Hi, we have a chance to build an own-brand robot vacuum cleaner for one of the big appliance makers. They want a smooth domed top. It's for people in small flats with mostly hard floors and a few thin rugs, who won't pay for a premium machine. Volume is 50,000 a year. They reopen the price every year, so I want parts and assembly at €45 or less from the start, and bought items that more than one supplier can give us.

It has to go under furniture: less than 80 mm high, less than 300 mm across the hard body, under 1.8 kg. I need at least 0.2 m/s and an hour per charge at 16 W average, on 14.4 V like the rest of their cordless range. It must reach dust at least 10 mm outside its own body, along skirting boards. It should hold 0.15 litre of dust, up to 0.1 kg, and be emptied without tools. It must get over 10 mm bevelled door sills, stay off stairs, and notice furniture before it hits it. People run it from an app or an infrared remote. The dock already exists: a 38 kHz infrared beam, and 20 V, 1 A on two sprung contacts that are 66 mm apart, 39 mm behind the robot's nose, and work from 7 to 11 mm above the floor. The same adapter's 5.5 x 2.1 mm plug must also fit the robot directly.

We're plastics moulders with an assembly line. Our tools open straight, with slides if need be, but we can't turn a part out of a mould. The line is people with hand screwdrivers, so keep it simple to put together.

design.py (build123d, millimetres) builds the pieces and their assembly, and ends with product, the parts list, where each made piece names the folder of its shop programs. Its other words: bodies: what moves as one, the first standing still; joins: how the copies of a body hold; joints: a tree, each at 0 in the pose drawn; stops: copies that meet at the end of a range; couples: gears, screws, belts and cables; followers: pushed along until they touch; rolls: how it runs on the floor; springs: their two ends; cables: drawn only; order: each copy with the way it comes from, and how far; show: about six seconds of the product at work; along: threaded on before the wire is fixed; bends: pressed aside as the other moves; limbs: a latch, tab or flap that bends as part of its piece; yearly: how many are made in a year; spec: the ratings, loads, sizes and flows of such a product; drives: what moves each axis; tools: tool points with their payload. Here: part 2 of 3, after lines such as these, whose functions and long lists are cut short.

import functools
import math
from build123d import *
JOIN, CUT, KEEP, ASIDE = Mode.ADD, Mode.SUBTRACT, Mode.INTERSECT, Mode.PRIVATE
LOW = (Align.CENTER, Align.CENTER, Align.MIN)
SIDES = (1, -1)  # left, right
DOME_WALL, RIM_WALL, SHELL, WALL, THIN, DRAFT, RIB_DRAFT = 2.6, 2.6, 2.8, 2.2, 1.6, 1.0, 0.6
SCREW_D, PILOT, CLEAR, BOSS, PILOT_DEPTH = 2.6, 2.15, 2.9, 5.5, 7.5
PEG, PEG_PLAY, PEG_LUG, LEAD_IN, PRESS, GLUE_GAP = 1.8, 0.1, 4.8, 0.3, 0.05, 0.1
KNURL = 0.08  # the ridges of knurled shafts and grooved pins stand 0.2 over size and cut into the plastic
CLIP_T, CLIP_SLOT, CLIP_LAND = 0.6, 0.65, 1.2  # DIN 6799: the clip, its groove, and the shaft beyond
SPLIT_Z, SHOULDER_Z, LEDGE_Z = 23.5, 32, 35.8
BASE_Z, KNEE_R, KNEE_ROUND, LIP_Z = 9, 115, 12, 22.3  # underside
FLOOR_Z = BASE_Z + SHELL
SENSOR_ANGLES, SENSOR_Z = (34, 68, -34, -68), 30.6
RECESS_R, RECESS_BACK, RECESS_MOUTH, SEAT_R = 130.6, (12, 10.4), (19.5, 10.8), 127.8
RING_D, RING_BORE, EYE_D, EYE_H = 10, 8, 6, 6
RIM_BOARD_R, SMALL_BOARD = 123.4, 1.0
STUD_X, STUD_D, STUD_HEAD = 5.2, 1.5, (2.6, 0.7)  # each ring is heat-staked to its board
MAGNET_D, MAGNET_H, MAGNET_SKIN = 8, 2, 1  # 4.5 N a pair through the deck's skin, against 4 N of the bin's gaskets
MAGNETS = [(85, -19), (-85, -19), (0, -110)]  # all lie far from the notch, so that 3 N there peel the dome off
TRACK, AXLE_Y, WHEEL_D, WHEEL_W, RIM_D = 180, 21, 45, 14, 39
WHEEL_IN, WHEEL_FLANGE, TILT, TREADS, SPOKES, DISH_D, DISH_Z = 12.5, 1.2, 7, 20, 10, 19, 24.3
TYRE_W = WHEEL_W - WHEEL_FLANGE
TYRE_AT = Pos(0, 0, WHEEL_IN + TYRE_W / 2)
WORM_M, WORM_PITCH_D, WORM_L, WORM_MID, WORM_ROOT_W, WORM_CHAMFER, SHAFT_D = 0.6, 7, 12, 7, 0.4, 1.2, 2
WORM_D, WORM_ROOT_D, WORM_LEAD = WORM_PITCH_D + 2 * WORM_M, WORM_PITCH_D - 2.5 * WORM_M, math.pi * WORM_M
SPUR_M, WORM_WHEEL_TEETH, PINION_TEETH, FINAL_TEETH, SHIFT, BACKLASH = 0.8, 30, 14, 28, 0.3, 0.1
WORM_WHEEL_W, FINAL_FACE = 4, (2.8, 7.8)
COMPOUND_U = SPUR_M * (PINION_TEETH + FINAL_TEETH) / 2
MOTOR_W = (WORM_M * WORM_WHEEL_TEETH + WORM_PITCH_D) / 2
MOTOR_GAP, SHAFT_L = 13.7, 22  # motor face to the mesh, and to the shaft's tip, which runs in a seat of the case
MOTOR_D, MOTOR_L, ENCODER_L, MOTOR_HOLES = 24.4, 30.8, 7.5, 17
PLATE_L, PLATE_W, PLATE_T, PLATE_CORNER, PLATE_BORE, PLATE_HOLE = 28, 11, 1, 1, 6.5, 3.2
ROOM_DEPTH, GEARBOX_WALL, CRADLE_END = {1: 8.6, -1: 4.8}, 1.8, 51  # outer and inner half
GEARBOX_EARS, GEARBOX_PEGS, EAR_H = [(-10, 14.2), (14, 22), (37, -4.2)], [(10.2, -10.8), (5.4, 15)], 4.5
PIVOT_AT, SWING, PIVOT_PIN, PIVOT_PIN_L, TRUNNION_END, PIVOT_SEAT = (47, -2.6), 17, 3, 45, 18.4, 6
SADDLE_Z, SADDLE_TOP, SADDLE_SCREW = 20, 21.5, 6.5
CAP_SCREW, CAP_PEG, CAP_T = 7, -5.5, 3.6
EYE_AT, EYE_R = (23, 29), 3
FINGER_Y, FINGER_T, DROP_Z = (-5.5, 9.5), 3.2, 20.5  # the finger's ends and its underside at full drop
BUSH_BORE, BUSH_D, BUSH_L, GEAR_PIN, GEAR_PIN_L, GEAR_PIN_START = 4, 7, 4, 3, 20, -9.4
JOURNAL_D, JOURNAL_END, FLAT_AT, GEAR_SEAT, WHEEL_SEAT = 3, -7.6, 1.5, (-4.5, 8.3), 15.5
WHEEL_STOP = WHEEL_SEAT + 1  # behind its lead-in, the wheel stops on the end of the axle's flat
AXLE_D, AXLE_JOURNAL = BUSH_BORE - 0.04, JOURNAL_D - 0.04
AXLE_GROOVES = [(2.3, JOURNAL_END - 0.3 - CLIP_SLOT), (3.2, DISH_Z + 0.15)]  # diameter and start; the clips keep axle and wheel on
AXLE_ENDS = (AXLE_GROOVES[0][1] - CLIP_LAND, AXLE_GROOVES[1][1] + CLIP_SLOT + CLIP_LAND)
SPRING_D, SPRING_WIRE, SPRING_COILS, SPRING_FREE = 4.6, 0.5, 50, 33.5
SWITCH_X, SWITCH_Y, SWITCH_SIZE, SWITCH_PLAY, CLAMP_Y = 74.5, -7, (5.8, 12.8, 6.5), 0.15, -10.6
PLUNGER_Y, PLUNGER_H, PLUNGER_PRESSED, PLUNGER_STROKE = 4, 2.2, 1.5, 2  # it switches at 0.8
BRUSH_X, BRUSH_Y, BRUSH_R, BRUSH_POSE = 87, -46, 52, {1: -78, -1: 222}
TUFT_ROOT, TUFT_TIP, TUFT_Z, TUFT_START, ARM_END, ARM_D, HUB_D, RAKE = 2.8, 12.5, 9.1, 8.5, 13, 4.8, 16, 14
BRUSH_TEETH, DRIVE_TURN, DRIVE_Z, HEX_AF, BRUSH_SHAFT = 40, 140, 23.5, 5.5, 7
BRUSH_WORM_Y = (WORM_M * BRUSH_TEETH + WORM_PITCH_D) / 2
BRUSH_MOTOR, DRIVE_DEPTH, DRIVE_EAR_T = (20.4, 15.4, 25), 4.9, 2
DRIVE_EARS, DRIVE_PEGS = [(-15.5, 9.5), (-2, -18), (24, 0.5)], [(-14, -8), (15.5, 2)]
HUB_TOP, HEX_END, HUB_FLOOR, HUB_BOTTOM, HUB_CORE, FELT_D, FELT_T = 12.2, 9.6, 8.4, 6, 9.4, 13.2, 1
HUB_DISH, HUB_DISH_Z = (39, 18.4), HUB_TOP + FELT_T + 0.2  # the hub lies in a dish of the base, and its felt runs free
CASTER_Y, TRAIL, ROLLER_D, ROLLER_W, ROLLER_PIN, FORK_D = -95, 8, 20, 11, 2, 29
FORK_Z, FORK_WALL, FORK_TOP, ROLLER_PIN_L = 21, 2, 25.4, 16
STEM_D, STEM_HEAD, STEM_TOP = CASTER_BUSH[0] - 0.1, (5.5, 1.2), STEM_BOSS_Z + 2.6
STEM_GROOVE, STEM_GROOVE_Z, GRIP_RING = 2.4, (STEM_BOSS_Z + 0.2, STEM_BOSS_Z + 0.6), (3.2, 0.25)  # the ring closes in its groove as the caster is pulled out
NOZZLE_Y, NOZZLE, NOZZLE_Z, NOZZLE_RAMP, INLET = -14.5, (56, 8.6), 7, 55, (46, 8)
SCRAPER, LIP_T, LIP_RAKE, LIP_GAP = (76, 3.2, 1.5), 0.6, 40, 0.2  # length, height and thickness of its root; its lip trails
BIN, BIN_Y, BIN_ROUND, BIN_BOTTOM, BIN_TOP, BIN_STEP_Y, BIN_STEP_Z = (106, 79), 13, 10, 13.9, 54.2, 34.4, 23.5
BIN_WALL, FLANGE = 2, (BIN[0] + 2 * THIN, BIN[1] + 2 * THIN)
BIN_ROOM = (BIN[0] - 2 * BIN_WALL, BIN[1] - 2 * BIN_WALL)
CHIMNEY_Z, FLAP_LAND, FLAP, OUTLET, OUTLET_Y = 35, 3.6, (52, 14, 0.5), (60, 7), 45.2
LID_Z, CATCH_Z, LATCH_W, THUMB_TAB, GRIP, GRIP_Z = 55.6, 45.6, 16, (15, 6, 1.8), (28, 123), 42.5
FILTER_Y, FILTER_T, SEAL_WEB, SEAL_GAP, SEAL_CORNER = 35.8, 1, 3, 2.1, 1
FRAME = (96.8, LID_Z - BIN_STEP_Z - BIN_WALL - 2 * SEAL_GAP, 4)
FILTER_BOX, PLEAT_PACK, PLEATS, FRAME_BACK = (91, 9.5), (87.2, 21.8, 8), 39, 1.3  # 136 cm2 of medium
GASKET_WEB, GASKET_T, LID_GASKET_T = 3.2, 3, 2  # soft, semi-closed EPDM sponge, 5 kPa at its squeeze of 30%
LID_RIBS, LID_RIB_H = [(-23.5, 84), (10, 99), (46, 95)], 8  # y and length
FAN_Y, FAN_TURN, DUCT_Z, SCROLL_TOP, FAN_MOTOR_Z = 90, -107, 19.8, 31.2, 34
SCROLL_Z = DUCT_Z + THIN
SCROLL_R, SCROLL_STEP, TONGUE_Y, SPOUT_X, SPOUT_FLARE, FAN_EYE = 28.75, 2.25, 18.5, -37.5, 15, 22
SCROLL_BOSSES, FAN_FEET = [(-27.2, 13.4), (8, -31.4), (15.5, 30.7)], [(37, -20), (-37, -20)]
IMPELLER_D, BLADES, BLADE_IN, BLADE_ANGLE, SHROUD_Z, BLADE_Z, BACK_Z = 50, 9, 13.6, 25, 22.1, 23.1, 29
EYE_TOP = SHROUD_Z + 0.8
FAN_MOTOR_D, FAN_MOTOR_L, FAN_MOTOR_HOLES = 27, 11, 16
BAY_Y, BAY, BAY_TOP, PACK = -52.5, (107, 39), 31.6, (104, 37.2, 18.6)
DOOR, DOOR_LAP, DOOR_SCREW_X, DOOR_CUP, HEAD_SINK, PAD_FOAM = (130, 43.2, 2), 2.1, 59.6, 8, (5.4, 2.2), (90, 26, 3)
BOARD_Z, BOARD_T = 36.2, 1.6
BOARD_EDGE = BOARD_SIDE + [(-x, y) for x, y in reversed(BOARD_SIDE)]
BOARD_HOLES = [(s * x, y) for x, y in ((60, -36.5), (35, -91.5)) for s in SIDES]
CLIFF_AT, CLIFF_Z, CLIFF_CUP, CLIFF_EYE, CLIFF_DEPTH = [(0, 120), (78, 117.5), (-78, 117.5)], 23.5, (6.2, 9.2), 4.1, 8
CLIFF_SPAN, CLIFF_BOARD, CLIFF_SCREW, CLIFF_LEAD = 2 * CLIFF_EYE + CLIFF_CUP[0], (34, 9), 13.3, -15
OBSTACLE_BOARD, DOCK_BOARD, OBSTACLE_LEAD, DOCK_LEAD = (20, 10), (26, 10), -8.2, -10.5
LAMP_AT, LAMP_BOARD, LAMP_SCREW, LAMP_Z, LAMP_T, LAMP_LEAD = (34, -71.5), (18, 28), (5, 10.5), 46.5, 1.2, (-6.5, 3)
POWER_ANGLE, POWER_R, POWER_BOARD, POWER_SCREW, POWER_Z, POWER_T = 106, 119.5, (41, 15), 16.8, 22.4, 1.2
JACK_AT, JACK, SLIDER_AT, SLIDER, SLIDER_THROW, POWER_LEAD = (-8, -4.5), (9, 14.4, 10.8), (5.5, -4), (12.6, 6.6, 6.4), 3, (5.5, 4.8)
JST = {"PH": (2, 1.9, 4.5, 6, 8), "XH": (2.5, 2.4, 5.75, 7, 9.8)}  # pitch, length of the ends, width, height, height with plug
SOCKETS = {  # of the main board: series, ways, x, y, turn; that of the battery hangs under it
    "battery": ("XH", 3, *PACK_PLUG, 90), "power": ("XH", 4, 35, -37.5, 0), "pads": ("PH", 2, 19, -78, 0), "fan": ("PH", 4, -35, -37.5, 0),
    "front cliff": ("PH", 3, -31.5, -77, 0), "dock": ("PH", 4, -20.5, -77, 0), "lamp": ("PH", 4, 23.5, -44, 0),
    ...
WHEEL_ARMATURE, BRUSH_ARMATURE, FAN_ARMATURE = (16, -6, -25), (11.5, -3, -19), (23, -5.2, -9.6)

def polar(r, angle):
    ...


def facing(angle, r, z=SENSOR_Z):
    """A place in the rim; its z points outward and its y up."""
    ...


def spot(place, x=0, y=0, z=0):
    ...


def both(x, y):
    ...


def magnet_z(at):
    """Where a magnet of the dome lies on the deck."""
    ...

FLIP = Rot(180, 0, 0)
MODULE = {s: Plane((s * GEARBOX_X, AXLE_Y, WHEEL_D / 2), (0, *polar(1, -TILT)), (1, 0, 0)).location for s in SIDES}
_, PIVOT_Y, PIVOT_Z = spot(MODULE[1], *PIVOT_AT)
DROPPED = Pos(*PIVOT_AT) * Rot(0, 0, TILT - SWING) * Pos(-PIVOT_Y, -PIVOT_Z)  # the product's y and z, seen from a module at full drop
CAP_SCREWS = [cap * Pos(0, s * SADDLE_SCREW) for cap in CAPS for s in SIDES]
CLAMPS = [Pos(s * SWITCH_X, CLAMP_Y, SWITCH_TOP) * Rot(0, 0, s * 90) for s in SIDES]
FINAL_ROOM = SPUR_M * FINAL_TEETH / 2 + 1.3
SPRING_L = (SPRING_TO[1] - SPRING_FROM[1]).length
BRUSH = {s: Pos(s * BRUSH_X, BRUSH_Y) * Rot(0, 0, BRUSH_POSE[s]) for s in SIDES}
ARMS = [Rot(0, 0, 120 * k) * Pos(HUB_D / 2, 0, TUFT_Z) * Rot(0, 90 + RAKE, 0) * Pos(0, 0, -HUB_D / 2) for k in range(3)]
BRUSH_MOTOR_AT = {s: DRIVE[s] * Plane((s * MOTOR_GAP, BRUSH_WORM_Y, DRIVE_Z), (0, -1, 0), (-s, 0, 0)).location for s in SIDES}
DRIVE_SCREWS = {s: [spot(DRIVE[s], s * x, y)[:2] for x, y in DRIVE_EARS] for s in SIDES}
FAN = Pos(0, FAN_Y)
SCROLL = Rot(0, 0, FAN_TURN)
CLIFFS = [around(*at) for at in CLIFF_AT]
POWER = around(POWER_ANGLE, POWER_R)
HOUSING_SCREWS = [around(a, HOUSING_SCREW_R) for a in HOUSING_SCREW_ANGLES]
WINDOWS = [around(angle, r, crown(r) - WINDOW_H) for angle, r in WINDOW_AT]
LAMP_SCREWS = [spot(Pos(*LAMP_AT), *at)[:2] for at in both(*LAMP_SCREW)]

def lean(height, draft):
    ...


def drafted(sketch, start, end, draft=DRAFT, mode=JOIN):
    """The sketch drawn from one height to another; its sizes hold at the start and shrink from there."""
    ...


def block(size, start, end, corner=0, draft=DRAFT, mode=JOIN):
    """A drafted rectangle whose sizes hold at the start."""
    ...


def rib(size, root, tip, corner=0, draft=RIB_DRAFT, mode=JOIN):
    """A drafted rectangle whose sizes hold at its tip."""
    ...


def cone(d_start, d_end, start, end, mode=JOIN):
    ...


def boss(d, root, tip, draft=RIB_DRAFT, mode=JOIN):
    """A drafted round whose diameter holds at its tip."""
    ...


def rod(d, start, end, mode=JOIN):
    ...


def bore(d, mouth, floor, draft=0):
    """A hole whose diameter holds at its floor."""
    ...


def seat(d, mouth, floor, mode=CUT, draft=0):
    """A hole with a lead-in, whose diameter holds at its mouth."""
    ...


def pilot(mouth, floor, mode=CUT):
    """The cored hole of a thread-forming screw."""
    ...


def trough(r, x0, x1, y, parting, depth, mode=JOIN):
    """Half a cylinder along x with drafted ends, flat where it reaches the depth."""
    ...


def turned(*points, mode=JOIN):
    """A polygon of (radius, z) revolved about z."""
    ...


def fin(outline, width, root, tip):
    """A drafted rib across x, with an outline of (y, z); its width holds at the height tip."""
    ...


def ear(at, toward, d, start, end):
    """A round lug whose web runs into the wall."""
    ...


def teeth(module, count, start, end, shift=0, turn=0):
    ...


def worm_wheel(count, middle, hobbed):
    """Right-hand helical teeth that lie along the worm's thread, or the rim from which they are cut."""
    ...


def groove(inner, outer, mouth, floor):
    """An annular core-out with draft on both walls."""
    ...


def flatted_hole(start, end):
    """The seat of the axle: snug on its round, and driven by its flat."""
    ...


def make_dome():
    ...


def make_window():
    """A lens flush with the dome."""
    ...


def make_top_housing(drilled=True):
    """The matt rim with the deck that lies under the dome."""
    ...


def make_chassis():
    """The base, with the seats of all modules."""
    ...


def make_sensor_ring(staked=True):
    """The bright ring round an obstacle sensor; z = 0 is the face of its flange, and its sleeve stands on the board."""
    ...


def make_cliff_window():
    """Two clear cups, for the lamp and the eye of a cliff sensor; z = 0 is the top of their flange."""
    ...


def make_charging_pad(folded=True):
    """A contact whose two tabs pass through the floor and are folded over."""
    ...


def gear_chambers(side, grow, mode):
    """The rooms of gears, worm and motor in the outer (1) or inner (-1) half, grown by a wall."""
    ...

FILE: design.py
@functools.cache
def gearbox_half(side):
    """The outer (1) or inner (-1) half of the left gearbox; they meet at z = 0."""
    floor, face = side * ROOM_DEPTH[side], side * (ROOM_DEPTH[side] + GEARBOX_WALL)
    pin_end = GEAR_PIN_START + GEAR_PIN_L + 0.1 if side > 0 else GEAR_PIN_START - 0.1
    with BuildPart() as half:
        gear_chambers(side, GEARBOX_WALL, JOIN)
        for at, toward in zip(GEARBOX_EARS, [(0, 0), (GEARBOX_EARS[1][0], 0), (GEARBOX_EARS[2][0], MOTOR_W)]):
            ear(at, toward, BOSS + 0.3, 0, PILOT_DEPTH + 0.5 if side > 0 else -EAR_H)
        with Locations(*GEARBOX_PEGS):
            boss(PEG_LUG, 0, side * 3.6)
        with Locations(PIVOT_AT):
            boss(PIVOT_PIN + 3.4, 0, side * TRUNNION_END)
        with Locations((COMPOUND_U, 0)):
            boss(GEAR_PIN + 3.2, floor, pin_end + side * 1.1)
        if side > 0:
            boss(BUSH_D + 3.4, floor, floor + BUSH_L + 1.1)
            turned((8.3, face - 0.5), (9.7, face - 0.5), (9.6, WHEEL_IN + 2.5), (8.4, WHEEL_IN + 2.5))  # dust lip
            with Locations(DROPPED * Pos(sum(FINGER_Y) / 2, DROP_Z + FINGER_T / 2)):
                block((FINGER_Y[1] - FINGER_Y[0], FINGER_T), 0, 7, 0.8, RIB_DRAFT)
            with Locations(Rot(0, 0, TILT) * Pos(0, FINAL_ROOM + GEARBOX_WALL - 1)):  # pad of the upper stop
                block((6, 2), 0, face, draft=RIB_DRAFT)
        else:
            boss(JOURNAL_D + 3.4, floor, JOURNAL_END)
            with BuildSketch(mode=ASIDE) as lug:
                with Locations((EYE_AT[0], EYE_AT[1] - 6)):
                    SlotCenterToCenter(12, 2 * EYE_R, rotation=90)
            drafted(lug.sketch, 0, -WALL)
        gear_chambers(side, 0, CUT)
        with Locations((COMPOUND_U, 0)):
            seat(GEAR_PIN + 0.05 if side > 0 else GEAR_PIN - 0.04, floor, pin_end)
        with Locations(PIVOT_AT):  # the pin goes in from the inner half, which grips it
            relief = side * (TRUNNION_END - PIVOT_SEAT)
            bore(PIVOT_PIN + 0.7, 0, relief, RIB_DRAFT)
            seat(PIVOT_PIN + 0.05 if side > 0 else PIVOT_PIN - 0.04, *sorted((relief, side * TRUNNION_END)))
        if side > 0:
            seat(BUSH_D - 0.08, floor, floor + BUSH_L)
            bore(BUSH_BORE + 1, floor, WHEEL_SEAT, DRAFT)
            with Locations(*GEARBOX_EARS):
                pilot(0, PILOT_DEPTH - 0.7)
            with Locations(*GEARBOX_PEGS):
                rod(PEG, 0, -2)
        else:
            seat(JOURNAL_D + 0.15, floor, JOURNAL_END)
            with Locations(*GEARBOX_EARS):
                bore(CLEAR, -EAR_H, 0, RIB_DRAFT)
            with Locations(*GEARBOX_PEGS):
                seat(PEG + PEG_PLAY, 0, -2.3)
            with Locations(EYE_AT):
                bore(2.6, 0, -WALL)
    return half.part


def mirrored(part, plane):
    with BuildPart() as other:
        add(part)
        mirror(about=plane, mode=Mode.REPLACE)
    return other.part


def make_left_gearbox_outer():
    return gearbox_half(1)


def make_left_gearbox_inner():
    return gearbox_half(-1)


def make_right_gearbox_outer():
    return mirrored(gearbox_half(1), Plane.XY)


def make_right_gearbox_inner():
    return mirrored(gearbox_half(-1), Plane.XY)


def make_motor_plate():
    with BuildPart() as plate:
        with BuildSketch():
            RectangleRounded(PLATE_L, PLATE_W, PLATE_CORNER)
            Circle(PLATE_BORE / 2, mode=CUT)
            with Locations(*both(MOTOR_HOLES / 2, 0)):
                Circle(PLATE_HOLE / 2, mode=CUT)
        extrude(amount=PLATE_T)
    return plate.part


def make_worm():
    """Single start, right hand; on its +x side a crest lies at WORM_MID. Its ends are chamfered past the root, so the thread runs out blunt."""
    start = WORM_MID - 4.5 * WORM_LEAD
    top, root = WORM_D / 2 + 0.2, WORM_ROOT_D / 2
    flank = WORM_ROOT_W / 2 + lean(top - root, 20)
    with BuildPart() as one_turn:
        with BuildLine():
            Helix(WORM_LEAD, WORM_LEAD, WORM_PITCH_D / 2)
        with BuildSketch(Plane.XZ):
            Polygon((root, -WORM_ROOT_W / 2), (top, -flank), (top, flank), (root, WORM_ROOT_W / 2), align=None)
        sweep(is_frenet=True)
    with BuildPart() as worm:
        with Locations(Rot(0, 0, 100)):
            cone(WORM_ROOT_D - 0.2, WORM_D, 0, WORM_CHAMFER)
            rod(WORM_D, WORM_CHAMFER, WORM_L - WORM_CHAMFER)
            cone(WORM_ROOT_D - 0.2, WORM_D, WORM_L, WORM_L - WORM_CHAMFER)
        for k in range(8):
            with Locations((0, 0, start + k * WORM_LEAD)):
                add(one_turn.part, mode=CUT)
        seat(SHAFT_D, 0, WORM_L)
    return worm.part


def make_compound_gear(hobbed=True):
    face = WORM_WHEEL_W / 2
    with BuildPart() as gear:
        worm_wheel(WORM_WHEEL_TEETH, 0, hobbed)
        teeth(SPUR_M, PINION_TEETH, face, GEAR_SEAT[1] - 0.4, SHIFT)
        boss(6.2, -face, GEAR_SEAT[0], 2)
        boss(6.2, face, GEAR_SEAT[1])
        groove(3.2, 6.6, -face, 0.3)
        seat(GEAR_PIN + 0.15, *GEAR_SEAT)
    return gear.part


def make_final_gear():
    inner, outer = FINAL_FACE
    with BuildPart() as gear:
        teeth(SPUR_M, FINAL_TEETH, inner, outer, -SHIFT, 180 / FINAL_TEETH)
        for end in GEAR_SEAT:
            boss(7.6, inner, end)
        groove(4, 7.8, inner, inner + 1.5)
        groove(4, 7.8, outer, outer - 1.5)
        flatted_hole(*GEAR_SEAT)
    return gear.part


def make_axle():
    start, end = AXLE_ENDS
    journal, r, c = AXLE_JOURNAL / 2, AXLE_D / 2, LEAD_IN
    with BuildPart() as axle:
        turned((0, start), (journal - c, start), (journal, start + c), (journal, GEAR_SEAT[0]), (r - c, GEAR_SEAT[0]),
               (r, GEAR_SEAT[0] + c), (r, end - c), (r - c, end), (0, end))
        for d, z in AXLE_GROOVES:
            turned((d / 2, z), (AXLE_D, z), (AXLE_D, z + CLIP_SLOT), (d / 2, z + CLIP_SLOT), mode=CUT)
        for z0, z1 in ((start, GEAR_SEAT[1]), (WHEEL_STOP, end)):
            with Locations((FLAT_AT + 1, 0, z0)):
                Box(2, AXLE_D, z1 - z0, align=LOW, mode=CUT)
    return axle.part


def make_wheel():
    outside = WHEEL_IN + WHEEL_W
    with BuildPart() as wheel:
        boss(RIM_D, outside - WHEEL_FLANGE, WHEEL_IN)
        rod(RIM_D + 2.4, outside - WHEEL_FLANGE, outside)
        with PolarLocations(RIM_D / 2, SPOKES, 180 / SPOKES):  # keys of the tyre
            rib((1.2, 2), outside - WHEEL_FLANGE, WHEEL_IN + 1.5)
        with BuildPart(mode=CUT):
            cone(RIM_D - 3.2, RIM_D - 3.6, WHEEL_IN, outside - 1.8)
            with PolarLocations(15, SPOKES):
                rib((8, 1.2), outside, WHEEL_IN, mode=CUT)
            boss(23.4, outside, WHEEL_IN, mode=CUT)
        groove(4.3, 10.5, WHEEL_IN, DISH_Z - 1.8)
        bore(DISH_D, outside, DISH_Z, 10)
        bore(9.4, WHEEL_IN, WHEEL_SEAT, DRAFT)
        cone(AXLE_D + 0.8, AXLE_D - PRESS, WHEEL_SEAT, WHEEL_STOP, CUT)
        flatted_hole(WHEEL_STOP, DISH_Z)
    return wheel.part


def make_tyre():
    """Two staggered rows of blocks, moulded over the wheel; z = 0 is its middle."""
    half, r, inside = TYRE_W / 2, WHEEL_D / 2, RIM_D / 2 - 1
    wheel = TYRE_AT.inverse() * make_wheel()
    with BuildPart() as tyre:
        turned((inside, -half), (r - 0.3, -half), (r, 0), (r - 0.3, half), (inside, half))
        add(wheel, mode=CUT)
        for side in SIDES:
            with PolarLocations(r, TREADS, 90 / TREADS * side):
                block((2.8, 2.6), side * half, side * 0.6, draft=1.5, mode=CUT)
    return tyre.part


def make_pivot_cap():
    """Bridges a saddle between two screws; its tongue shuts the pivot pin in."""
    with BuildPart() as cap:
        block((3.2, 2 * SADDLE_SCREW), 0, CAP_T)
        rib((2.2, PIVOT_PIN - 0.1), 0, PIVOT_Z + PIVOT_PIN / 2 + 0.1 - SADDLE_TOP)
        with Locations((0, SADDLE_SCREW), (0, -SADDLE_SCREW)):
            boss(BOSS + 0.3, 0, CAP_T)
            bore(CLEAR, 0, CAP_T, RIB_DRAFT)
    return cap.part


def make_switch_clamp():
    """Holds a drop switch down, by a screw and a peg."""
    with BuildPart() as cap:
        with Locations((0, (CAP_SCREW + CAP_PEG) / 2)):
            block((2.8, CAP_SCREW - CAP_PEG), 0, CAP_T)
        with Locations((0, CAP_PEG)):
            boss(PEG_LUG - 1.2, 0, CAP_T)
            rod(PEG, 0, -2.5)
        with Locations((0, CAP_SCREW)):
            boss(BOSS + 0.3, 0, CAP_T)
            bore(CLEAR, 0, CAP_T, RIB_DRAFT)
    return cap.part


def make_wheel_spring():
    """Its lengths are taken between peg and eye."""
    with BuildPart() as spring:
        rod(SPRING_D, 0, SPRING_L)
        bore(SPRING_D - 2 * SPRING_WIRE, 0, SPRING_L)
    return spring.part


# ---------------------------------------------------------------- side brushes

def drive_chambers(side, grow, mode):
    """The rooms of gear, worm and motor in the cover (1) or the case (-1), grown by a wall."""
    depth, r = side * (DRIVE_DEPTH + grow), WORM_M * BRUSH_TEETH / 2 + 1.4 + grow
    cone(2 * r, 2 * (r - lean(depth, DRAFT)), DRIVE_Z, DRIVE_Z + depth, mode)
    with Locations((2.8, BRUSH_WORM_Y - 2)):
        block((18.4 + 2 * grow, 13.8 + 2 * grow), DRIVE_Z, DRIVE_Z + depth, 1.5 + grow, mode=mode)
    end = MOTOR_GAP + BRUSH_MOTOR[2]
    trough(BRUSH_MOTOR[0] / 2 + 0.1 + grow, MOTOR_GAP - 0.15 - grow, end + 0.15 + grow, BRUSH_WORM_Y, DRIVE_Z, side * (BRUSH_MOTOR[1] / 2 + 0.1 + grow), mode)
    trough(SHAFT_D / 2 + 0.06 + grow, MOTOR_GAP - SHAFT_L - 0.15 - grow, 0, BRUSH_WORM_Y, DRIVE_Z, side * 4, mode)  # seat of the shaft's tip
    if not grow:
        trough(3.1, MOTOR_GAP - 3, MOTOR_GAP + 1, BRUSH_WORM_Y, DRIVE_Z, side * 4, mode)
        trough(5.2, end - 1, end + 3, BRUSH_WORM_Y, DRIVE_Z, side * 6, mode)


@functools.cache
def drive_half(side):
    """The cover (1) or the case (-1) of the left brush drive."""
    floor = DRIVE_Z + side * DRIVE_DEPTH
    with BuildPart() as half:
        drive_chambers(side, THIN, JOIN)
        for at, toward in zip(DRIVE_EARS, [(0, 0), (0, 0), (DRIVE_EARS[2][0], BRUSH_WORM_Y)]):
            ear(at, toward, BOSS + 0.7, DRIVE_Z, DRIVE_Z + side * DRIVE_EAR_T)
        with Locations(*DRIVE_PEGS):
            boss(PEG_LUG, DRIVE_Z, DRIVE_Z + side * DRIVE_EAR_T)
        boss(BRUSH_SHAFT + 3.6, floor, floor + 4.2 if side > 0 else HUB_DISH_Z)
        drive_chambers(side, 0, CUT)
        bore(BRUSH_SHAFT + 0.2, floor, floor + 3 if side > 0 else HUB_DISH_Z, RIB_DRAFT)
        with Locations(*DRIVE_EARS):
            bore(CLEAR, DRIVE_Z, DRIVE_Z + side * DRIVE_EAR_T)
        with Locations(*DRIVE_PEGS):
            if side > 0:
                bore(PEG + PEG_PLAY, DRIVE_Z, DRIVE_Z + DRIVE_EAR_T)
            else:
                rod(PEG, DRIVE_Z, DRIVE_Z + 1.8)
    return half.part


def make_left_brush_case():
    return drive_half(-1)


def make_left_brush_cover():
    return drive_half(1)


def make_right_brush_case():
    return mirrored(drive_half(-1), Plane.YZ)


def make_right_brush_cover():
    return mirrored(drive_half(1), Plane.YZ)


def hexagon(across, start, end, mode=JOIN):
    with BuildSketch(Plane.XY.offset(start)) as outline:
        RegularPolygon(across / 2, 6, major_radius=False)
    extrude(outline.sketch, end - start, mode=mode)


def make_brush_gear(hobbed=True):
    """Worm wheel and brush shaft in one."""
    face, top = DRIVE_Z + WORM_WHEEL_W / 2, DRIVE_Z + DRIVE_DEPTH + 2.7
    with BuildPart() as gear:
        worm_wheel(BRUSH_TEETH, DRIVE_Z, hobbed)
        groove(4.7, 9.4, face, DRIVE_Z - 0.2)
        for side, end in ((1, top), (-1, HUB_TOP)):
            boss(BRUSH_SHAFT + 2, DRIVE_Z, DRIVE_Z + side * (DRIVE_DEPTH - 0.15))
            boss(BRUSH_SHAFT, DRIVE_Z, end)
        hexagon(HEX_AF, HEX_END, HUB_TOP)
        bore(3.6, top, HEX_END + 9.5, RIB_DRAFT)
        pilot(HEX_END, HEX_END + 8)
    return gear.part


def make_brush_hub():
    """The hexagon drives it, so its sunk screw only holds it on; three keys carry the torque into the arms."""
    with BuildPart() as hub:
        boss(HUB_CORE, TUFT_Z, HUB_TOP, DRAFT)
        boss(HUB_CORE, TUFT_Z, HUB_BOTTOM, DRAFT)
        with PolarLocations(5, 3, 60), Locations((0, 0, TUFT_Z)):
            Box(2.6, 3, 2.4)
        hexagon(HEX_AF + 0.1, HEX_END, HUB_TOP, CUT)
        bore(5.6, HUB_BOTTOM, HUB_FLOOR, DRAFT)
        bore(CLEAR, HUB_BOTTOM, HUB_TOP)
    return hub.part


def make_brush_arms():
    """Soft arms, raked toward the floor and moulded over the hub and the roots of the tufts."""
    hub = make_brush_hub()
    with BuildPart() as arms:
        boss(HUB_D, TUFT_Z, HUB_TOP, 6)
        boss(HUB_D - 1, TUFT_Z, HUB_BOTTOM, math.degrees(math.atan2(0.5 + lean(HUB_TOP - TUFT_Z, 6), TUFT_Z - HUB_BOTTOM)))
        with Locations(*ARMS):
            cone(ARM_D, ARM_D - 0.4, 6, ARM_END)
            bore(TUFT_ROOT, ARM_END, TUFT_START)
        add(hub, mode=CUT)
        bore(HUB_CORE - 1, HUB_BOTTOM, HUB_TOP)
    return arms.part


def make_tuft():
    """Nylon bristles, drawn as the floor bends them: free, their tips hang 2 lower. Single filaments are."""
    strands, waist = 7, (ARM_END + BRUSH_R) / 2
    tip = math.degrees(math.asin(TUFT_TIP / 2 / BRUSH_R))
    step = 2 * tip / strands
    top, bottom = (spot(ARMS[0], s * 1.5, 0, ARM_END)[::2] for s in (-1, 1))
    with BuildPart() as tuft:
        with BuildSketch():
            with BuildLine():
                comb = [polar(BRUSH_R, -tip)]
                for k in range(1, strands):
                    a = k * step - tip
                    comb += [polar(BRUSH_R, a - 0.1), polar(BRUSH_R - 11 - 4 * (k % 2), a * 0.72), polar(BRUSH_R, a + 0.1)]
                Polyline(*comb, polar(BRUSH_R, tip))
                for s in SIDES:
                    ThreePointArc((ARM_END - 1, s * 1.6), (waist, s * 3.1), polar(BRUSH_R, s * tip))
                Line((ARM_END - 1, -1.6), (ARM_END - 1, 1.6))
            make_face()
        extrude(amount=HUB_TOP)
        with BuildSketch(Plane.XZ):
            with BuildLine():
                upper = ThreePointArc(top, (waist, 4.8), (BRUSH_R + 1, 1.2))
                lower = ThreePointArc(bottom, (waist, 2.6), (BRUSH_R + 1, 0.1))
                Line(upper @ 0, lower @ 0)
                Line(upper @ 1, lower @ 1)
            make_face()
        extrude(amount=TUFT_TIP, both=True, mode=KEEP)
        with Locations(ARMS[0]):
            rod(TUFT_ROOT, TUFT_START, ARM_END)
    return tuft.part


# ---------------------------------------------------------------- caster

def roller_axis():
    return Pos(0, TRAIL, ROLLER_D / 2) * Rot(0, 90, 0)


def make_caster_fork():
    front, pin_z = TRAIL - ROLLER_D / 2 - 3, ROLLER_D / 2
    cheek = [(front, FORK_Z + 1), (front, FORK_Z - 6), (TRAIL - 3, pin_z - 3), (TRAIL + 3.5, pin_z - 3), (TRAIL + 3.5, FORK_Z + 1)]
    with BuildPart() as fork:
        boss(FORK_D, FORK_Z + FORK_WALL, FORK_Z, DRAFT)
        boss(STEM_D + 4, FORK_Z + 1, FORK_TOP, DRAFT)
        with Locations(*both(ROLLER_W / 2 + 1.4, 0)):
            fin(cheek, FORK_WALL, FORK_Z + 1, pin_z - 3)
        with Locations((0, front + 1)):
            rib((ROLLER_W + 2, 1.4), FORK_Z + 1, FORK_Z - 5)
        seat(STEM_D - 0.05, FORK_Z, FORK_TOP)
        with Locations(roller_axis()):
            bore(ROLLER_PIN, -ROLLER_W, ROLLER_W)
    return fork.part


def make_caster_roller():
    r, half = ROLLER_D / 2, ROLLER_W / 2
    with BuildPart() as roller:
        with BuildSketch(Plane.XZ):
            with BuildLine():
                barrel = ThreePointArc((r - 1.3, -half), (r, 0), (r - 1.3, half))
                Polyline(barrel @ 1, (0, half), (0, -half), barrel @ 0)
            make_face()
        revolve(axis=Axis.Z)
        for side in SIDES:
            groove(2.8, r - 3, side * half, side * 1.1)
        bore(ROLLER_PIN + 0.2, -half, half)
    return roller.part


def make_caster_stem():
    r, head, (low, high) = STEM_D / 2, STEM_HEAD[0] / 2, STEM_GROOVE_Z
    foot = FORK_Z - STEM_HEAD[1]
    with BuildPart() as stem:
        turned((0, foot), (head - LEAD_IN, foot), (head, foot + LEAD_IN), (head, FORK_Z), (r, FORK_Z), (r, low), (STEM_GROOVE / 2, low),
               (STEM_GROOVE / 2, high), (r, high), (r, STEM_TOP - LEAD_IN), (r - LEAD_IN, STEM_TOP), (0, STEM_TOP))
    return stem.part


# ---------------------------------------------------------------- fan: its origin lies under the impeller's axis

def duct_outline(inset=0):
    front, half = OUTLET_Y - FAN_Y - OUTLET[1] / 2 - 4, OUTLET[0] / 2 + 4
    with BuildSketch() as outline:
        Polygon((-half, front), (half, front), (half, front + 24), (13, 18), (-13, 18), (-half, front + 24), align=None)
        fillet(outline.vertices(), 6)
        if inset:
            offset(amount=-inset)
    return outline.sketch


def volute(grow, spout):
    """The scroll's spiral, which widens anticlockwise to a flared spout."""
    small, large = SCROLL_R + grow, SCROLL_R + 2 * SCROLL_STEP + grow
    tongue = (SCROLL_STEP - math.sqrt(small**2 - (TONGUE_Y - grow) ** 2), TONGUE_Y - grow)
    with BuildSketch() as outline:
        with BuildLine():
            ThreePointArc(tongue, (SCROLL_STEP, -small), (SCROLL_STEP + small, 0))
            RadiusArc((SCROLL_STEP + small, 0), (-SCROLL_STEP, large), -large)
            Polyline((-SCROLL_STEP, large), (spout, large + lean(spout + SCROLL_STEP, SPOUT_FLARE)), (spout, tongue[1]), tongue)
        make_face()
        fillet(outline.vertices().sort_by_distance((*tongue, 0))[0], 0.7)
    return SCROLL * outline.sketch


def scroll_bosses():
    return [SCROLL * Pos(*at) for at in SCROLL_BOSSES]


def make_fan_duct():
    with BuildPart() as duct:
        drafted(duct_outline(), DUCT_Z, FLOOR_Z)
        drafted(duct_outline(THIN), DUCT_Z, FLOOR_Z + THIN, mode=CUT)
        with Locations(*both(9, -25)):
            rib((1.2, 18), FLOOR_Z + 1, DUCT_Z)
    return duct.part


def make_fan_scroll():
    with BuildPart() as scroll:
        drafted(volute(THIN + 0.1, SPOUT_X), DUCT_Z, SCROLL_TOP)
        drafted(duct_outline(), DUCT_Z, SCROLL_Z)
        with Locations(*scroll_bosses()):
            boss(BOSS, DUCT_Z, SCROLL_TOP)
        for at in FAN_FEET:
            ear(at, (0, at[1] - 20), BOSS + 2.5, DUCT_Z, SCROLL_Z)
        drafted(volute(0, SPOUT_X - 3), SCROLL_TOP, SCROLL_Z, mode=CUT)
        boss(FAN_EYE + 2.4, SCROLL_Z, EYE_TOP)
        with BuildPart():  # a tongue locates the duct
            drafted(duct_outline(THIN + 0.15), DUCT_Z, DUCT_Z - 1.2)
            drafted(duct_outline(THIN + 1.35), DUCT_Z - 1.2, DUCT_Z, mode=CUT)
        bore(FAN_EYE, DUCT_Z, EYE_TOP, 3)
        with Locations((0, OUTLET_Y - FAN_Y)):
            block(OUTLET, DUCT_Z, SCROLL_Z, 3, mode=CUT)
        with Locations(*scroll_bosses()):
            pilot(SCROLL_TOP, SCROLL_Z)
        with Locations(*FAN_FEET):
            bore(CLEAR, DUCT_Z, SCROLL_Z)
    return scroll.part


def make_fan_cover():
    with BuildPart() as cover:
        drafted(volute(THIN, SPOUT_X), SCROLL_TOP, SCROLL_TOP + 1.8)
        with Locations(*scroll_bosses()):
            boss(BOSS + 0.7, SCROLL_TOP, SCROLL_TOP + 1.8)
        boss(FAN_MOTOR_D, SCROLL_TOP, FAN_MOTOR_Z, 30)
        for centre, r, angle in ((SCROLL_STEP, SCROLL_R, 265), (SCROLL_STEP, SCROLL_R, 345), (-SCROLL_STEP, SCROLL_R + 2 * SCROLL_STEP, 85)):
            with Locations(SCROLL * Pos(centre, 0) * Rot(0, 0, angle) * Pos(r - 1.05, 0)):  # spigots, where the spiral stands clear of the impeller
                rib((1.4, 5), SCROLL_TOP, SCROLL_TOP - 0.7)
        bore(8.1, SCROLL_TOP, FAN_MOTOR_Z)
        with Locations(*both(FAN_MOTOR_HOLES / 2, 0)):
            bore(3.2, SCROLL_TOP, FAN_MOTOR_Z)
            cone(6.8, 3.2, SCROLL_TOP, SCROLL_TOP + 1.8, CUT)
        with Locations(*scroll_bosses()):
            bore(CLEAR, SCROLL_TOP, FAN_MOTOR_Z)
    return cover.part


def blades(width):
    """Backward-curved blades on a logarithmic spiral."""
    outer = IMPELLER_D / 2 - 1.5
    on_spiral = lambda r: polar(r, -math.degrees(math.log(r / BLADE_IN) / math.tan(math.radians(BLADE_ANGLE))))
    with BuildSketch() as outline:
        with BuildLine(mode=ASIDE):
            camber = ThreePointArc(on_spiral(BLADE_IN + 1), on_spiral(math.sqrt(BLADE_IN * outer)), on_spiral(outer))
        with PolarLocations(0, BLADES):
            SlotArc(camber, width)
    return outline.sketch


def make_impeller():
    with BuildPart() as impeller:
        rod(IMPELLER_D, BACK_Z, BACK_Z + 1.3)
        drafted(blades(1.3), BACK_Z, BLADE_Z, RIB_DRAFT)
        boss(5, BACK_Z, BLADE_Z + 0.6, 6)
        seat(SHAFT_D, BACK_Z + 1.3, BLADE_Z + 0.6)
    return impeller.part


def make_impeller_shroud():
    with BuildPart() as shroud:
        rod(IMPELLER_D, SHROUD_Z, BLADE_Z + 0.4)
        bore(FAN_EYE + 3.6, SHROUD_Z, BLADE_Z + 0.4)
        drafted(blades(1.35), BLADE_Z + 0.4, BLADE_Z, mode=CUT)
    return shroud.part


# ---------------------------------------------------------------- bin

def bin_step(grow):
    with Locations((0, BIN_STEP_Y + 15 - grow)):
        block((BIN[0] + 10, 30), BIN_BOTTOM, BIN_STEP_Z + grow, mode=CUT)


def chimney(wall, mode):
    """The inlet's chimney, carried forward into the bin's front wall."""
    with Locations((0, -6)):
        block((INLET[0] + 2 * wall, INLET[1] + 2 * wall + 12), BIN_BOTTOM, CHIMNEY_Z - THIN + wall, 3 + wall, mode=mode)


def make_bin():
    with BuildPart() as tub:
        with Locations((0, BIN_Y)):
            block(BIN, BIN_TOP, BIN_BOTTOM, BIN_ROUND)
            block(FLANGE, BIN_TOP, BIN_TOP - THIN, BIN_ROUND + THIN)
            block((LATCH_W - 2, FLANGE[1]), BIN_TOP, CATCH_Z)  # catches of the lid
            with Locations(*[(s * x, k * y) for x, y in ((BIN[0] / 2 - 0.2, 20), (30, BIN[1] / 2 - 0.2)) for s in SIDES for k in SIDES]):
                cone(2 * THIN + 0.2, 0.1, BIN_TOP - THIN, BIN_TOP - 10)  # ramps lead the flange into the well
        bin_step(0)
        with BuildPart(mode=CUT):
            with Locations((0, BIN_Y)):
                block(BIN_ROOM, BIN_TOP, BIN_BOTTOM + BIN_WALL, BIN_ROUND - BIN_WALL)
            bin_step(BIN_WALL)
            with Locations((0, NOZZLE_Y)):
                chimney(THIN, CUT)
            for y in (FILTER_Y - 0.9, FILTER_Y + FRAME[2] + 0.9):  # grooves of the filter frame
                with Locations(*both(BIN[0] / 2 - 2, y)):
                    rib((9, 1.05), BIN_STEP_Z, BIN_TOP - 1, mode=CUT)
        with Locations((0, NOZZLE_Y)):
            block(INLET, BIN_BOTTOM, CHIMNEY_Z, 3, mode=CUT)
            with Locations((0, -(INLET[1] + FLAP_LAND) / 2 - THIN)):  # cores out the land on which the flap is glued
                block((INLET[0], FLAP_LAND), BIN_BOTTOM, CHIMNEY_Z - THIN, 1, RIB_DRAFT, CUT)
        with Locations((0, OUTLET_Y)):
            block(OUTLET, BIN_STEP_Z, BIN_STEP_Z + BIN_WALL, 3, mode=CUT)
    return tub.part


def latches():
    """Places at the flange's edge; their y points outward."""
    return [Pos(0, BIN_Y) * Rot(0, 0, a) * Pos(0, FLANGE[1] / 2) for a in (0, 180)]


def latch_windows(mode):
    with Locations(*latches()), Locations((0, -0.3)):
        rib((LATCH_W - 6.4, 1.3), LID_Z + BIN_WALL, CATCH_Z, mode=mode)
    with Locations(*latches()), Locations((0, 1.55 + 4)):  # the room over a thumb tab
        rib((LATCH_W + 2, 8), LID_Z + BIN_WALL, CATCH_Z - 2.6 + THUMB_TAB[2], mode=mode)


def make_bin_lid():
    top, tip = LID_Z + BIN_WALL, CATCH_Z - 2.6
    with BuildPart() as lid:
        with Locations((0, BIN_Y)):
            block(FLANGE, LID_Z, top, BIN_ROUND + THIN)
        with Locations(*both(BIN_ROOM[0] / 2 - 1, BIN_Y - 5)):
            rib((1.3, 40), LID_Z, LID_Z - 4.5)
        for y, length in LID_RIBS:  # they keep the lid flat on its gasket
            with Locations((0, y)):
                rib((length, 1.2), LID_Z, LID_Z - LID_RIB_H)
        with BuildPart(mode=ASIDE) as barb:
            with BuildSketch(Plane.YZ):
                Polygon((-0.9, CATCH_Z), (-0.9, CATCH_Z - 0.5), (0.3, tip), (0.6, tip), (0.6, CATCH_Z), align=None)
            extrude(amount=LATCH_W / 2 - 3.3, both=True)
        with Locations(*latches()):
            with Locations((0, 0.2)):
                block((LATCH_W, 3), LID_Z, top)
            with Locations((0, 0.95)):
                rib((LATCH_W - 0.3, 1.2), LID_Z, tip)
            add(barb.part)
            with Locations((0, 1.05 + THUMB_TAB[1] / 2)):  # lifting it bends the latch open
                block((THUMB_TAB[0], THUMB_TAB[1] + 1), tip + THUMB_TAB[2], tip, 0.8)
        latch_windows(CUT)
    return lid.part


def make_filter_frame():
    """A box for the pleats, with a flange that stands in the bin's grooves; z = 0 is its clean side."""
    (length, depth), bar = FILTER_BOX, THIN
    pane = [(size - 2 + bar) / count - bar for size, count in zip(PLEAT_PACK, (3, 2))]
    with BuildPart() as frame:
        block(FRAME[:2], 0, depth, 0.8)
        with Locations(*both(length / 2 + 4, 0)):
            block((8, FRAME[1] + 2), depth, FRAME[2], mode=CUT)
        rib((PLEAT_PACK[0] + 0.2, PLEAT_PACK[1] + 0.2), depth, FRAME_BACK, draft=DRAFT, mode=CUT)
        with GridLocations(pane[0] + bar, pane[1] + bar, 3, 2):
            block(pane, FRAME_BACK, 0, 1, mode=CUT)
    return frame.part


def make_scraper():
    """An extruded profile: a root for the slot, and a thin lip that trails and folds at an edge."""
    half, top, drop = SCRAPER[2] / 2, NOZZLE_Z + SCRAPER[1], NOZZLE_Z - LIP_GAP
    tip, (back, up) = lean(drop, LIP_RAKE) - half, polar(LIP_T, LIP_RAKE)
    with BuildPart() as scraper:
        with BuildSketch(Plane.YZ):
            Polygon((-half, top), (-half, NOZZLE_Z), (tip, LIP_GAP), (tip + back, LIP_GAP + up), (LIP_T**2 / back - half, NOZZLE_Z),
                    (half, NOZZLE_Z), (half, top), align=None)
        extrude(amount=SCRAPER[0] / 2, both=True)
    return scraper.part

# ---------------------------------------------------------------- die-cut pieces

def die_cut(size, thickness, corner, hole=None, hole_corner=3):
    with BuildPart() as sheet:
        with BuildSketch():
            RectangleRounded(*size, corner)
            if hole:
                RectangleRounded(*hole, hole_corner, mode=CUT)
        extrude(amount=thickness)
    return sheet.part


def gasket(hole, corner, thickness):
    return die_cut((hole[0] + 2 * GASKET_WEB, hole[1] + 2 * GASKET_WEB), thickness, corner + GASKET_WEB, hole, corner)


def make_inlet_gasket():
    return gasket(INLET, 3, GASKET_T)


def make_outlet_gasket():
    return gasket(OUTLET, 3, GASKET_T)


def make_lid_gasket():
    return gasket((BIN[0] - 2 * THIN, BIN[1] - 2 * THIN), BIN_ROUND - THIN, LID_GASKET_T)


def seal_corners():
    """The seal widens upward with the bin's draft."""
    x, y = FRAME[0] / 2 + SEAL_WEB, FRAME[1] / 2 + SEAL_WEB
    return [(-x, -y), (x, -y), (x + lean(2 * y, DRAFT), y), (-x - lean(2 * y, DRAFT), y)]


def make_filter_seal():
    """A foam rim round the frame, squeezed 30% by the bin's walls, step and lid."""
    with BuildPart() as seal:
        with BuildSketch() as outline:
            Polygon(*seal_corners(), align=None)
            fillet(outline.vertices(), SEAL_CORNER)
            RectangleRounded(*FRAME[:2], 0.8, mode=CUT)
        extrude(amount=FRAME[2])
    return seal.part


def make_filter():
    return die_cut((FILTER_BOX[0] - 0.4, FRAME[1] - 0.7), FILTER_T, 0.6)


def make_inlet_flap():
    return die_cut(FLAP[:2], FLAP[2], 3)


def make_battery_pad():
    return die_cut(PAD_FOAM[:2], PAD_FOAM[2], 3)


def make_felt_washer():
    with BuildPart() as washer:
        rod(FELT_D, 0, FELT_T)
        bore(BRUSH_SHAFT - 0.2, 0, FELT_T)
    return washer.part


# ---------------------------------------------------------------- bare boards

def small_board(size, thickness, holes=(), d=CLEAR):
    with BuildPart() as board:
        with BuildSketch():
            Rectangle(*size)
            for at in holes:
                with Locations(at):
                    Circle(d / 2, mode=CUT)
        extrude(amount=thickness)
    return board.part


def make_main_board():
    with BuildPart() as board:
        with BuildSketch():
            Polygon(*reversed(BOARD_EDGE), align=None)
            with Locations(*BOARD_HOLES):
                Circle(CLEAR / 2, mode=CUT)
        extrude(amount=BOARD_T)
    return board.part


def make_obstacle_board():
    return small_board(OBSTACLE_BOARD, SMALL_BOARD, both(STUD_X, 0), STUD_D + PEG_PLAY)


def make_dock_board():
    return small_board(DOCK_BOARD, SMALL_BOARD)


def make_cliff_board():
    return small_board(CLIFF_BOARD, SMALL_BOARD, [(CLIFF_SCREW, 0)])


def make_indicator_board():
    return small_board(LAMP_BOARD, LAMP_T, both(*LAMP_SCREW))


def make_switch_board():
    return small_board(POWER_BOARD, POWER_T, both(POWER_SCREW, 0))


# ---------------------------------------------------------------- bought parts

def ridges(d, start, end, count):
    """A straight knurl, or the lips of a grooved pin."""
    rod(d + 0.012, start, end)
    with PolarLocations((d + KNURL) / 2 - 0.2, count), Locations((0, 0, start)):
        Box(0.4, 0.2, end - start, align=LOW)


def motor_room(length, armature):
    """Bearing bores and the rotor's room in a can whose face is z = 0; the open tail lets a press back up the shaft."""
    bore(SHAFT_D + 0.06, 2, -length)
    bore(armature[0] + 1, armature[1] + 0.3, armature[2] - 0.3)


def rotor(length, armature, tip=SHAFT_L, knurl=(MOTOR_GAP - WORM_MID + LEAD_IN, 4)):
    """Armature and shaft, with the start and length of its knurl."""
    rod(SHAFT_D - 0.01, 1 - length, tip)
    ridges(SHAFT_D, knurl[0], sum(knurl), 12)
    rod(*armature)


def make_wheel_motor():
    """RK-370 can with a Hall encoder under its cap."""
    with BuildPart() as motor:
        r = MOTOR_D / 2
        turned((0, 1.7), (3.2, 1.7), (3.2, 0), (r - 0.8, 0), (r, -0.8), (r, -MOTOR_L), (10, -MOTOR_L), (10, 1 - MOTOR_L - ENCODER_L),
               (9, -MOTOR_L - ENCODER_L), (0, -MOTOR_L - ENCODER_L))
        motor_room(MOTOR_L + ENCODER_L, WHEEL_ARMATURE)
        bore(14, -MOTOR_L - 2, -MOTOR_L - 5.5)
        with Locations(*both(MOTOR_HOLES / 2, 0)):
            bore(3, 0, -4.5)
    return motor.part


def make_wheel_rotor():
    with BuildPart() as shaft:
        rotor(MOTOR_L + ENCODER_L, WHEEL_ARMATURE)
        rod(12, -MOTOR_L - 2.7, -MOTOR_L - 4.7)  # the encoder's magnet disc
    return shaft.part


def make_brush_motor():
    """130-size can with two flats."""
    with BuildPart() as motor:
        with BuildSketch():
            Circle(BRUSH_MOTOR[0] / 2)
            Rectangle(*BRUSH_MOTOR[:2], mode=KEEP)
        extrude(amount=-BRUSH_MOTOR[2])
        rod(6, 0, 1.6)
        rod(10, -BRUSH_MOTOR[2], -BRUSH_MOTOR[2] - 2)
        motor_room(BRUSH_MOTOR[2] + 2, BRUSH_ARMATURE)
    return motor.part


def make_brush_rotor():
    with BuildPart() as shaft:
        rotor(BRUSH_MOTOR[2] + 2, BRUSH_ARMATURE)
    return shaft.part


def make_fan_motor():
    with BuildPart() as motor:
        r = FAN_MOTOR_D / 2
        turned((0, 1.8), (4, 1.8), (4, 0), (r, 0), (r, 0.8 - FAN_MOTOR_L), (r - 0.8, -FAN_MOTOR_L), (0, -FAN_MOTOR_L))
        motor_room(FAN_MOTOR_L, FAN_ARMATURE)
        with Locations(*both(FAN_MOTOR_HOLES / 2, 0)):
            bore(3, 0, -4.2)
    return motor.part


def make_fan_rotor():
    with BuildPart() as shaft:
        rotor(FAN_MOTOR_L, FAN_ARMATURE, FAN_MOTOR_Z - BLADE_Z - 0.6, (FAN_MOTOR_Z - BACK_Z - 1, 4))
    return shaft.part


def make_battery():
    """Four 18500 cells, two by two, in a sleeve."""
    with BuildPart() as pack:
        with BuildSketch(Plane.YZ):
            with Locations(*both(PACK[1] / 4, 0)):
                Circle(PACK[2] / 2)
            Rectangle(PACK[1] / 2, PACK[2] - 2)
        extrude(amount=PACK[0] / 2, both=True)
    return pack.part


def make_pleated_filter():
    """A pack of pleated medium, 0.35 thick."""
    (length, width, depth), t = PLEAT_PACK, 0.35
    pitch = (length - 2 * t) / PLEATS
    folds = [k * pitch / 2 - length / 2 + t for k in range(2 * PLEATS + 1)]
    front = [point for k, x in enumerate(folds) for point in ([(x - t - 0.05, depth), (x + t + 0.05, depth)] if k % 2 else [(x - 0.05, t), (x + 0.05, t)])]
    back = [point for k, x in enumerate(folds) for point in ([(x - 0.05, depth - t), (x + 0.05, depth - t)] if k % 2 else [(x - t - 0.05, 0), (x + t + 0.05, 0)])]
    with BuildPart() as pack:
        with BuildSketch(Plane.XZ):
            Polygon(*back, *reversed(front), align=None)
        extrude(amount=width / 2, both=True)
    return pack.part


def make_drop_switch():
    with BuildPart() as switch:
        Box(*SWITCH_SIZE, align=LOW)
        with Locations((0, PLUNGER_Y)):
            bore(2.1, SWITCH_SIZE[2], SWITCH_SIZE[2] - 3.6)
        with Locations(*[Pos(0, s * 3.25, 1.5) * Rot(0, 90, 0) for s in SIDES]):  # its mounting holes
            Cylinder(1, SWITCH_SIZE[0], mode=CUT)
    return switch.part


def make_drop_plunger():
    with BuildPart() as plunger:
        with Locations((0, PLUNGER_Y)):
            rod(2, SWITCH_SIZE[2] - 1.5, SWITCH_SIZE[2] + PLUNGER_H)
    return plunger.part


def make_main_switch():
    with BuildPart() as switch:
        Box(*SLIDER, align=LOW)
        with Locations((0, -SLIDER[1] / 2, SLIDER[2] / 2)):
            Box(4 + SLIDER_THROW, 6, 4.1, mode=CUT)
    return switch.part


def make_switch_knob():
    with BuildPart() as knob:
        with Locations((SLIDER_THROW / 2, -SLIDER[1] / 2 - 2.9, SLIDER[2] / 2)):
            Box(4, 11.6, 4)
    return knob.part


def make_jack():
    """DC socket for a 5.5 x 2.1 plug, with its mouth toward -y."""
    with BuildPart() as jack:
        Box(*JACK, align=LOW)
        with Locations(Pos(0, -JACK[1] / 2, 6.4) * Rot(-90, 0, 0)):
            bore(6.3, 0, 9.5)
            rod(2, 1.5, 9.5)
    return jack.part


def make_sensor_can():
    with BuildPart() as can:
        turned((0, 0), (EYE_D / 2, 0), (EYE_D / 2, EYE_H - 0.6), (EYE_D / 2 - 0.8, EYE_H), (0, EYE_H))
    return can.part


def make_beacon():
    with BuildPart() as lamp:
        rod(3, 0, 5.2)
        fillet(lamp.edges().sort_by(Axis.Z)[-1], 1.4)
        rod(3.8, 0, 1)
    return lamp.part


def make_socket(series, ways):
    """An upright JST header, with the slot that keys its plug."""
    pitch, ends, width, height, _ = JST[series]
    with BuildPart() as socket:
        Box(pitch * ways + ends, width, height, align=LOW)
        with Locations((0, 0, 1.5)):
            Box(pitch * ways + ends - 1, width - 1, height, align=LOW, mode=CUT)
            with Locations((0, -width / 2)):
                Box(pitch * ways - 2.6, 1.5, height, align=LOW, mode=CUT)
    return socket.part


def make_plug(series, ways):
    """A JST plug, as it sits in its socket."""
    pitch, ends, width, height, top = JST[series]
    with BuildPart() as plug:
        with Locations((0, 0, 1.5)):
            Box(pitch * ways + ends - 1, width - 0.96, height - 1.5, align=LOW)
            with Locations((0, 0.35 - width / 2)):
                Box(pitch * ways - 2.8, 0.6, height - 1.5, align=LOW)
        with Locations((0, 0, height)):
            Box(pitch * ways + ends - 0.1, width - 0.3, top - height, align=LOW)
    return plug.part


def cross_recess(top):
    with Locations((0, 0, top)):
        Box(2.6, 0.6, 2.4, mode=CUT)
        Box(0.6, 2.6, 2.4, mode=CUT)


def make_tapping_screw(length):
    r = SCREW_D / 2
    with BuildPart() as screw:
        turned((0, -length), (0.25, -length), (r, 2.08 - length), (r, 0), (2.45, 0), (2.45, 1.25), (1.65, 2.16), (0, 2.16))
        cross_recess(2.16)
    return screw.part


def make_motor_screw():
    with BuildPart() as screw:
        turned((0, -4), (1.15, -4), (1.5, -3.64), (1.5, 0), (2.8, 0), (2.8, 1.08), (1.6, 2.4), (0, 2.4))
        cross_recess(2.4)
    return screw.part


def make_fan_screw():
    with BuildPart() as screw:
        turned((0, -6), (1.2, -6), (1.5, -5.7), (1.5, -1.86), (3.36, 0), (0, 0))
        hexagon(2, -1.3, 0, CUT)
    return screw.part


def make_dowel(d, length, chamfer):
    r = d / 2
    with BuildPart() as dowel:
        turned((0, 0), (r - chamfer, 0), (r, chamfer), (r, length - chamfer), (r - chamfer, length), (0, length))
    return dowel.part


def make_grooved_pin(d, length, grooves):
    with BuildPart() as pin:
        add(make_dowel(d, length, d / 10))
        ridges(d, *grooves, 6)
    return pin.part


def make_ring(inner, outer, height):
    with BuildPart() as ring:
        rod(outer, 0, height)
        bore(inner, 0, height)
    return ring.part


def make_grip_ring():
    """An open ring of round wire; z = 0 is its middle."""
    outer, d = GRIP_RING
    with BuildPart() as ring:
        with BuildSketch(Plane.XZ), Locations(((outer - d) / 2, 0)):
            Circle(d / 2)
        revolve(axis=Axis.Z, revolution_arc=290)
    return ring.part


def make_e_clip(groove_d, outer):
    r, jaw = outer / 2, 0.41 * groove_d
    with BuildPart() as clip:
        with BuildSketch():
            Circle(r)
            Circle(groove_d / 2, mode=CUT)
            Polygon((0, jaw), (0, -jaw), (r, -jaw - 0.15), (r, jaw + 0.15), align=None, mode=CUT)
        extrude(amount=CLIP_T)
    return clip.part


# ---------------------------------------------------------------- where the copies stand

UP, DOWN = (0, 0, 1), (0, 0, -1)
HAND = {1: "left", -1: "right"}
CASTER = Pos(0, CASTER_Y)
FAN_MOTOR = FAN * Pos(0, 0, FAN_MOTOR_Z) * FLIP
BOARD_TOP = BOARD_Z + BOARD_T
SOCKET_AT = {use: Pos(x, y, BOARD_TOP) * Rot(0, 0, turn) for use, (*_, x, y, turn) in SOCKETS.items()}
SOCKET_AT["battery"] *= Pos(0, 0, -BOARD_T) * FLIP
TOP_SOCKETS = [use for use in SOCKETS if use != "battery"]
SOCKET_KINDS = sorted({entry[:2] for entry in SOCKETS.values()})
POWER_TOP = POWER * Pos(0, 0, POWER_Z + POWER_T)
FILTER_AT = Pos(0, FILTER_Y + FRAME[2], BIN_STEP_Z + BIN_WALL + SEAL_GAP + FRAME[1] / 2) * Rot(90, 0, 0)
FLAP_Y = NOZZLE_Y - 2.2
SHORT_SCREWS = {
    "housing": [place * Pos(0, 0, SPLIT_Z - WALL) * FLIP for place in HOUSING_SCREWS],
    "door": [Pos(*at, BASE_Z + HEAD_SINK[1]) * FLIP for at in both(DOOR_SCREW_X, BAY_Y)],
    "board": [Pos(*at, BOARD_TOP) for at in BOARD_HOLES],
    "cliffs": [cliff * Pos(CLIFF_SCREW, 0, CLIFF_Z + SMALL_BOARD) for cliff in CLIFFS],
    "power": [POWER_TOP * Pos(*at) for at in both(POWER_SCREW, 0)],
    "lamp": [Pos(*at, LAMP_Z - LAMP_T) * FLIP for at in LAMP_SCREWS],
    "fan cover": [FAN * place * Pos(0, 0, SCROLL_TOP + 1.8) for place in scroll_bosses()],
    "fan feet": [FAN * Pos(*at, SCROLL_Z) for at in FAN_FEET],
    **{f"{HAND[s]} brush": [BRUSH[s] * Pos(0, 0, HUB_FLOOR) * FLIP] for s in SIDES},
}
LONG_SCREWS = {
    **{f"{HAND[s]} gearbox": [MODULE[s] * Pos(*at, -s * EAR_H) * (FLIP if s > 0 else Pos()) for at in GEARBOX_EARS] for s in SIDES},
    **{f"{HAND[s]} drive": [Pos(*at, DRIVE_Z + DRIVE_EAR_T) for at in DRIVE_SCREWS[s]] for s in SIDES},
    "caps": [screw * Pos(0, 0, CAP_T) for screw in CAP_SCREWS],
    "clamps": [clamp * Pos(0, CAP_SCREW, CAP_T) for clamp in CLAMPS],
}


def brush_worm(s):
    """The worm of a brush drive, turned so that its thread lies in a gap of the gear."""
    pitch = 360 / BRUSH_TEETH
    gap = (BRUSH_POSE[s] + pitch / 2 - (90 - s * DRIVE_TURN)) % pitch
    return BRUSH_MOTOR_AT[s] * Pos(0, 0, MOTOR_GAP - WORM_MID) * Rot(0, 0, -s * 360 * gap / pitch)


def sockets_of(*kind):
    return [use for use in SOCKETS if SOCKETS[use][:2] == kind]


def connector_name(part, series, ways):
    return f"{part} {ways} way" if series == "PH" else f"Power {part.lower()} {ways} way"


def copies(piece, *numbers):
    return [f"{piece}-{k}" for k in numbers]


def screws(use):
    piece, sets = ("Short screw", SHORT_SCREWS) if use in SHORT_SCREWS else ("Long screw", LONG_SCREWS)
    uses = [name for name, places in sets.items() for _ in places]
    return copies(piece, *[k + 1 for k, name in enumerate(uses) if name == use])


def connector(part, use):
    kind = SOCKETS[use][:2]
    return f"{connector_name(part, *kind)}-{sockets_of(*kind).index(use) + 1}"


def way(place, x=0, y=0, z=1):
    """A direction of a place, in the product's frame."""
    return tuple(Vector(spot(place, x, y, z)) - Vector(spot(place)))


if __name__ == "__main__":
    window, magnet, ring, can = make_window(), make_dowel(MAGNET_D, MAGNET_H, 0.15), make_sensor_ring(), make_sensor_can()
    obstacle_board, cliff_board, cliff_window, pad = make_obstacle_board(), make_cliff_board(), make_cliff_window(), make_charging_pad()
    wheel_motor, wheel_rotor, plate, motor_screw, worm = make_wheel_motor(), make_wheel_rotor(), make_motor_plate(), make_motor_screw(), make_worm()
    compound, final, axle, wheel, tyre = make_compound_gear(), make_final_gear(), make_axle(), make_wheel(), make_tyre()
    bush, gear_pin = make_ring(BUSH_BORE, BUSH_D, BUSH_L), make_dowel(GEAR_PIN, GEAR_PIN_L, 0.3)
    pivot_pin, roller_pin = make_dowel(PIVOT_PIN, PIVOT_PIN_L, 0.3), make_grooved_pin(ROLLER_PIN, ROLLER_PIN_L, (14, 15.7))
    small_clip, large_clip = make_e_clip(AXLE_GROOVES[0][0], 6), make_e_clip(AXLE_GROOVES[1][0], 7)
    cap, clamp, spring, drop_switch, plunger = make_pivot_cap(), make_switch_clamp(), make_wheel_spring(), make_drop_switch(), make_drop_plunger()
    brush_motor, brush_rotor, brush_gear = make_brush_motor(), make_brush_rotor(), make_brush_gear()
    hub, arms, tuft, felt = make_brush_hub(), make_brush_arms(), make_tuft(), make_felt_washer()
    short_screw, long_screw, fan_screw = make_tapping_screw(8), make_tapping_screw(10), make_fan_screw()
    socket, plug = ({kind: make(*kind) for kind in SOCKET_KINDS} for make in (make_socket, make_plug))
    assembly = Compound(children=[
        make_chassis(),  # Chassis-1
        make_top_housing(),  # Top housing-1
        make_dome(),  # Dome-1
        WINDOWS[0] * window,  # Lamp window-1
        WINDOWS[1] * window,  # Receiver window-1
        *[Pos(*at, magnet_z(at) - drop) * magnet for drop in (0, MAGNET_SKIN + MAGNET_H) for at in MAGNETS],  # Magnet
        *[facing(a, SEAT_R) * ring for a in SENSOR_ANGLES],  # Sensor ring
        *[facing(a, RIM_BOARD_R + SMALL_BOARD) * can for a in SENSOR_ANGLES],  # Obstacle sensor
        *[facing(a, RIM_BOARD_R) * obstacle_board for a in SENSOR_ANGLES],  # Obstacle board
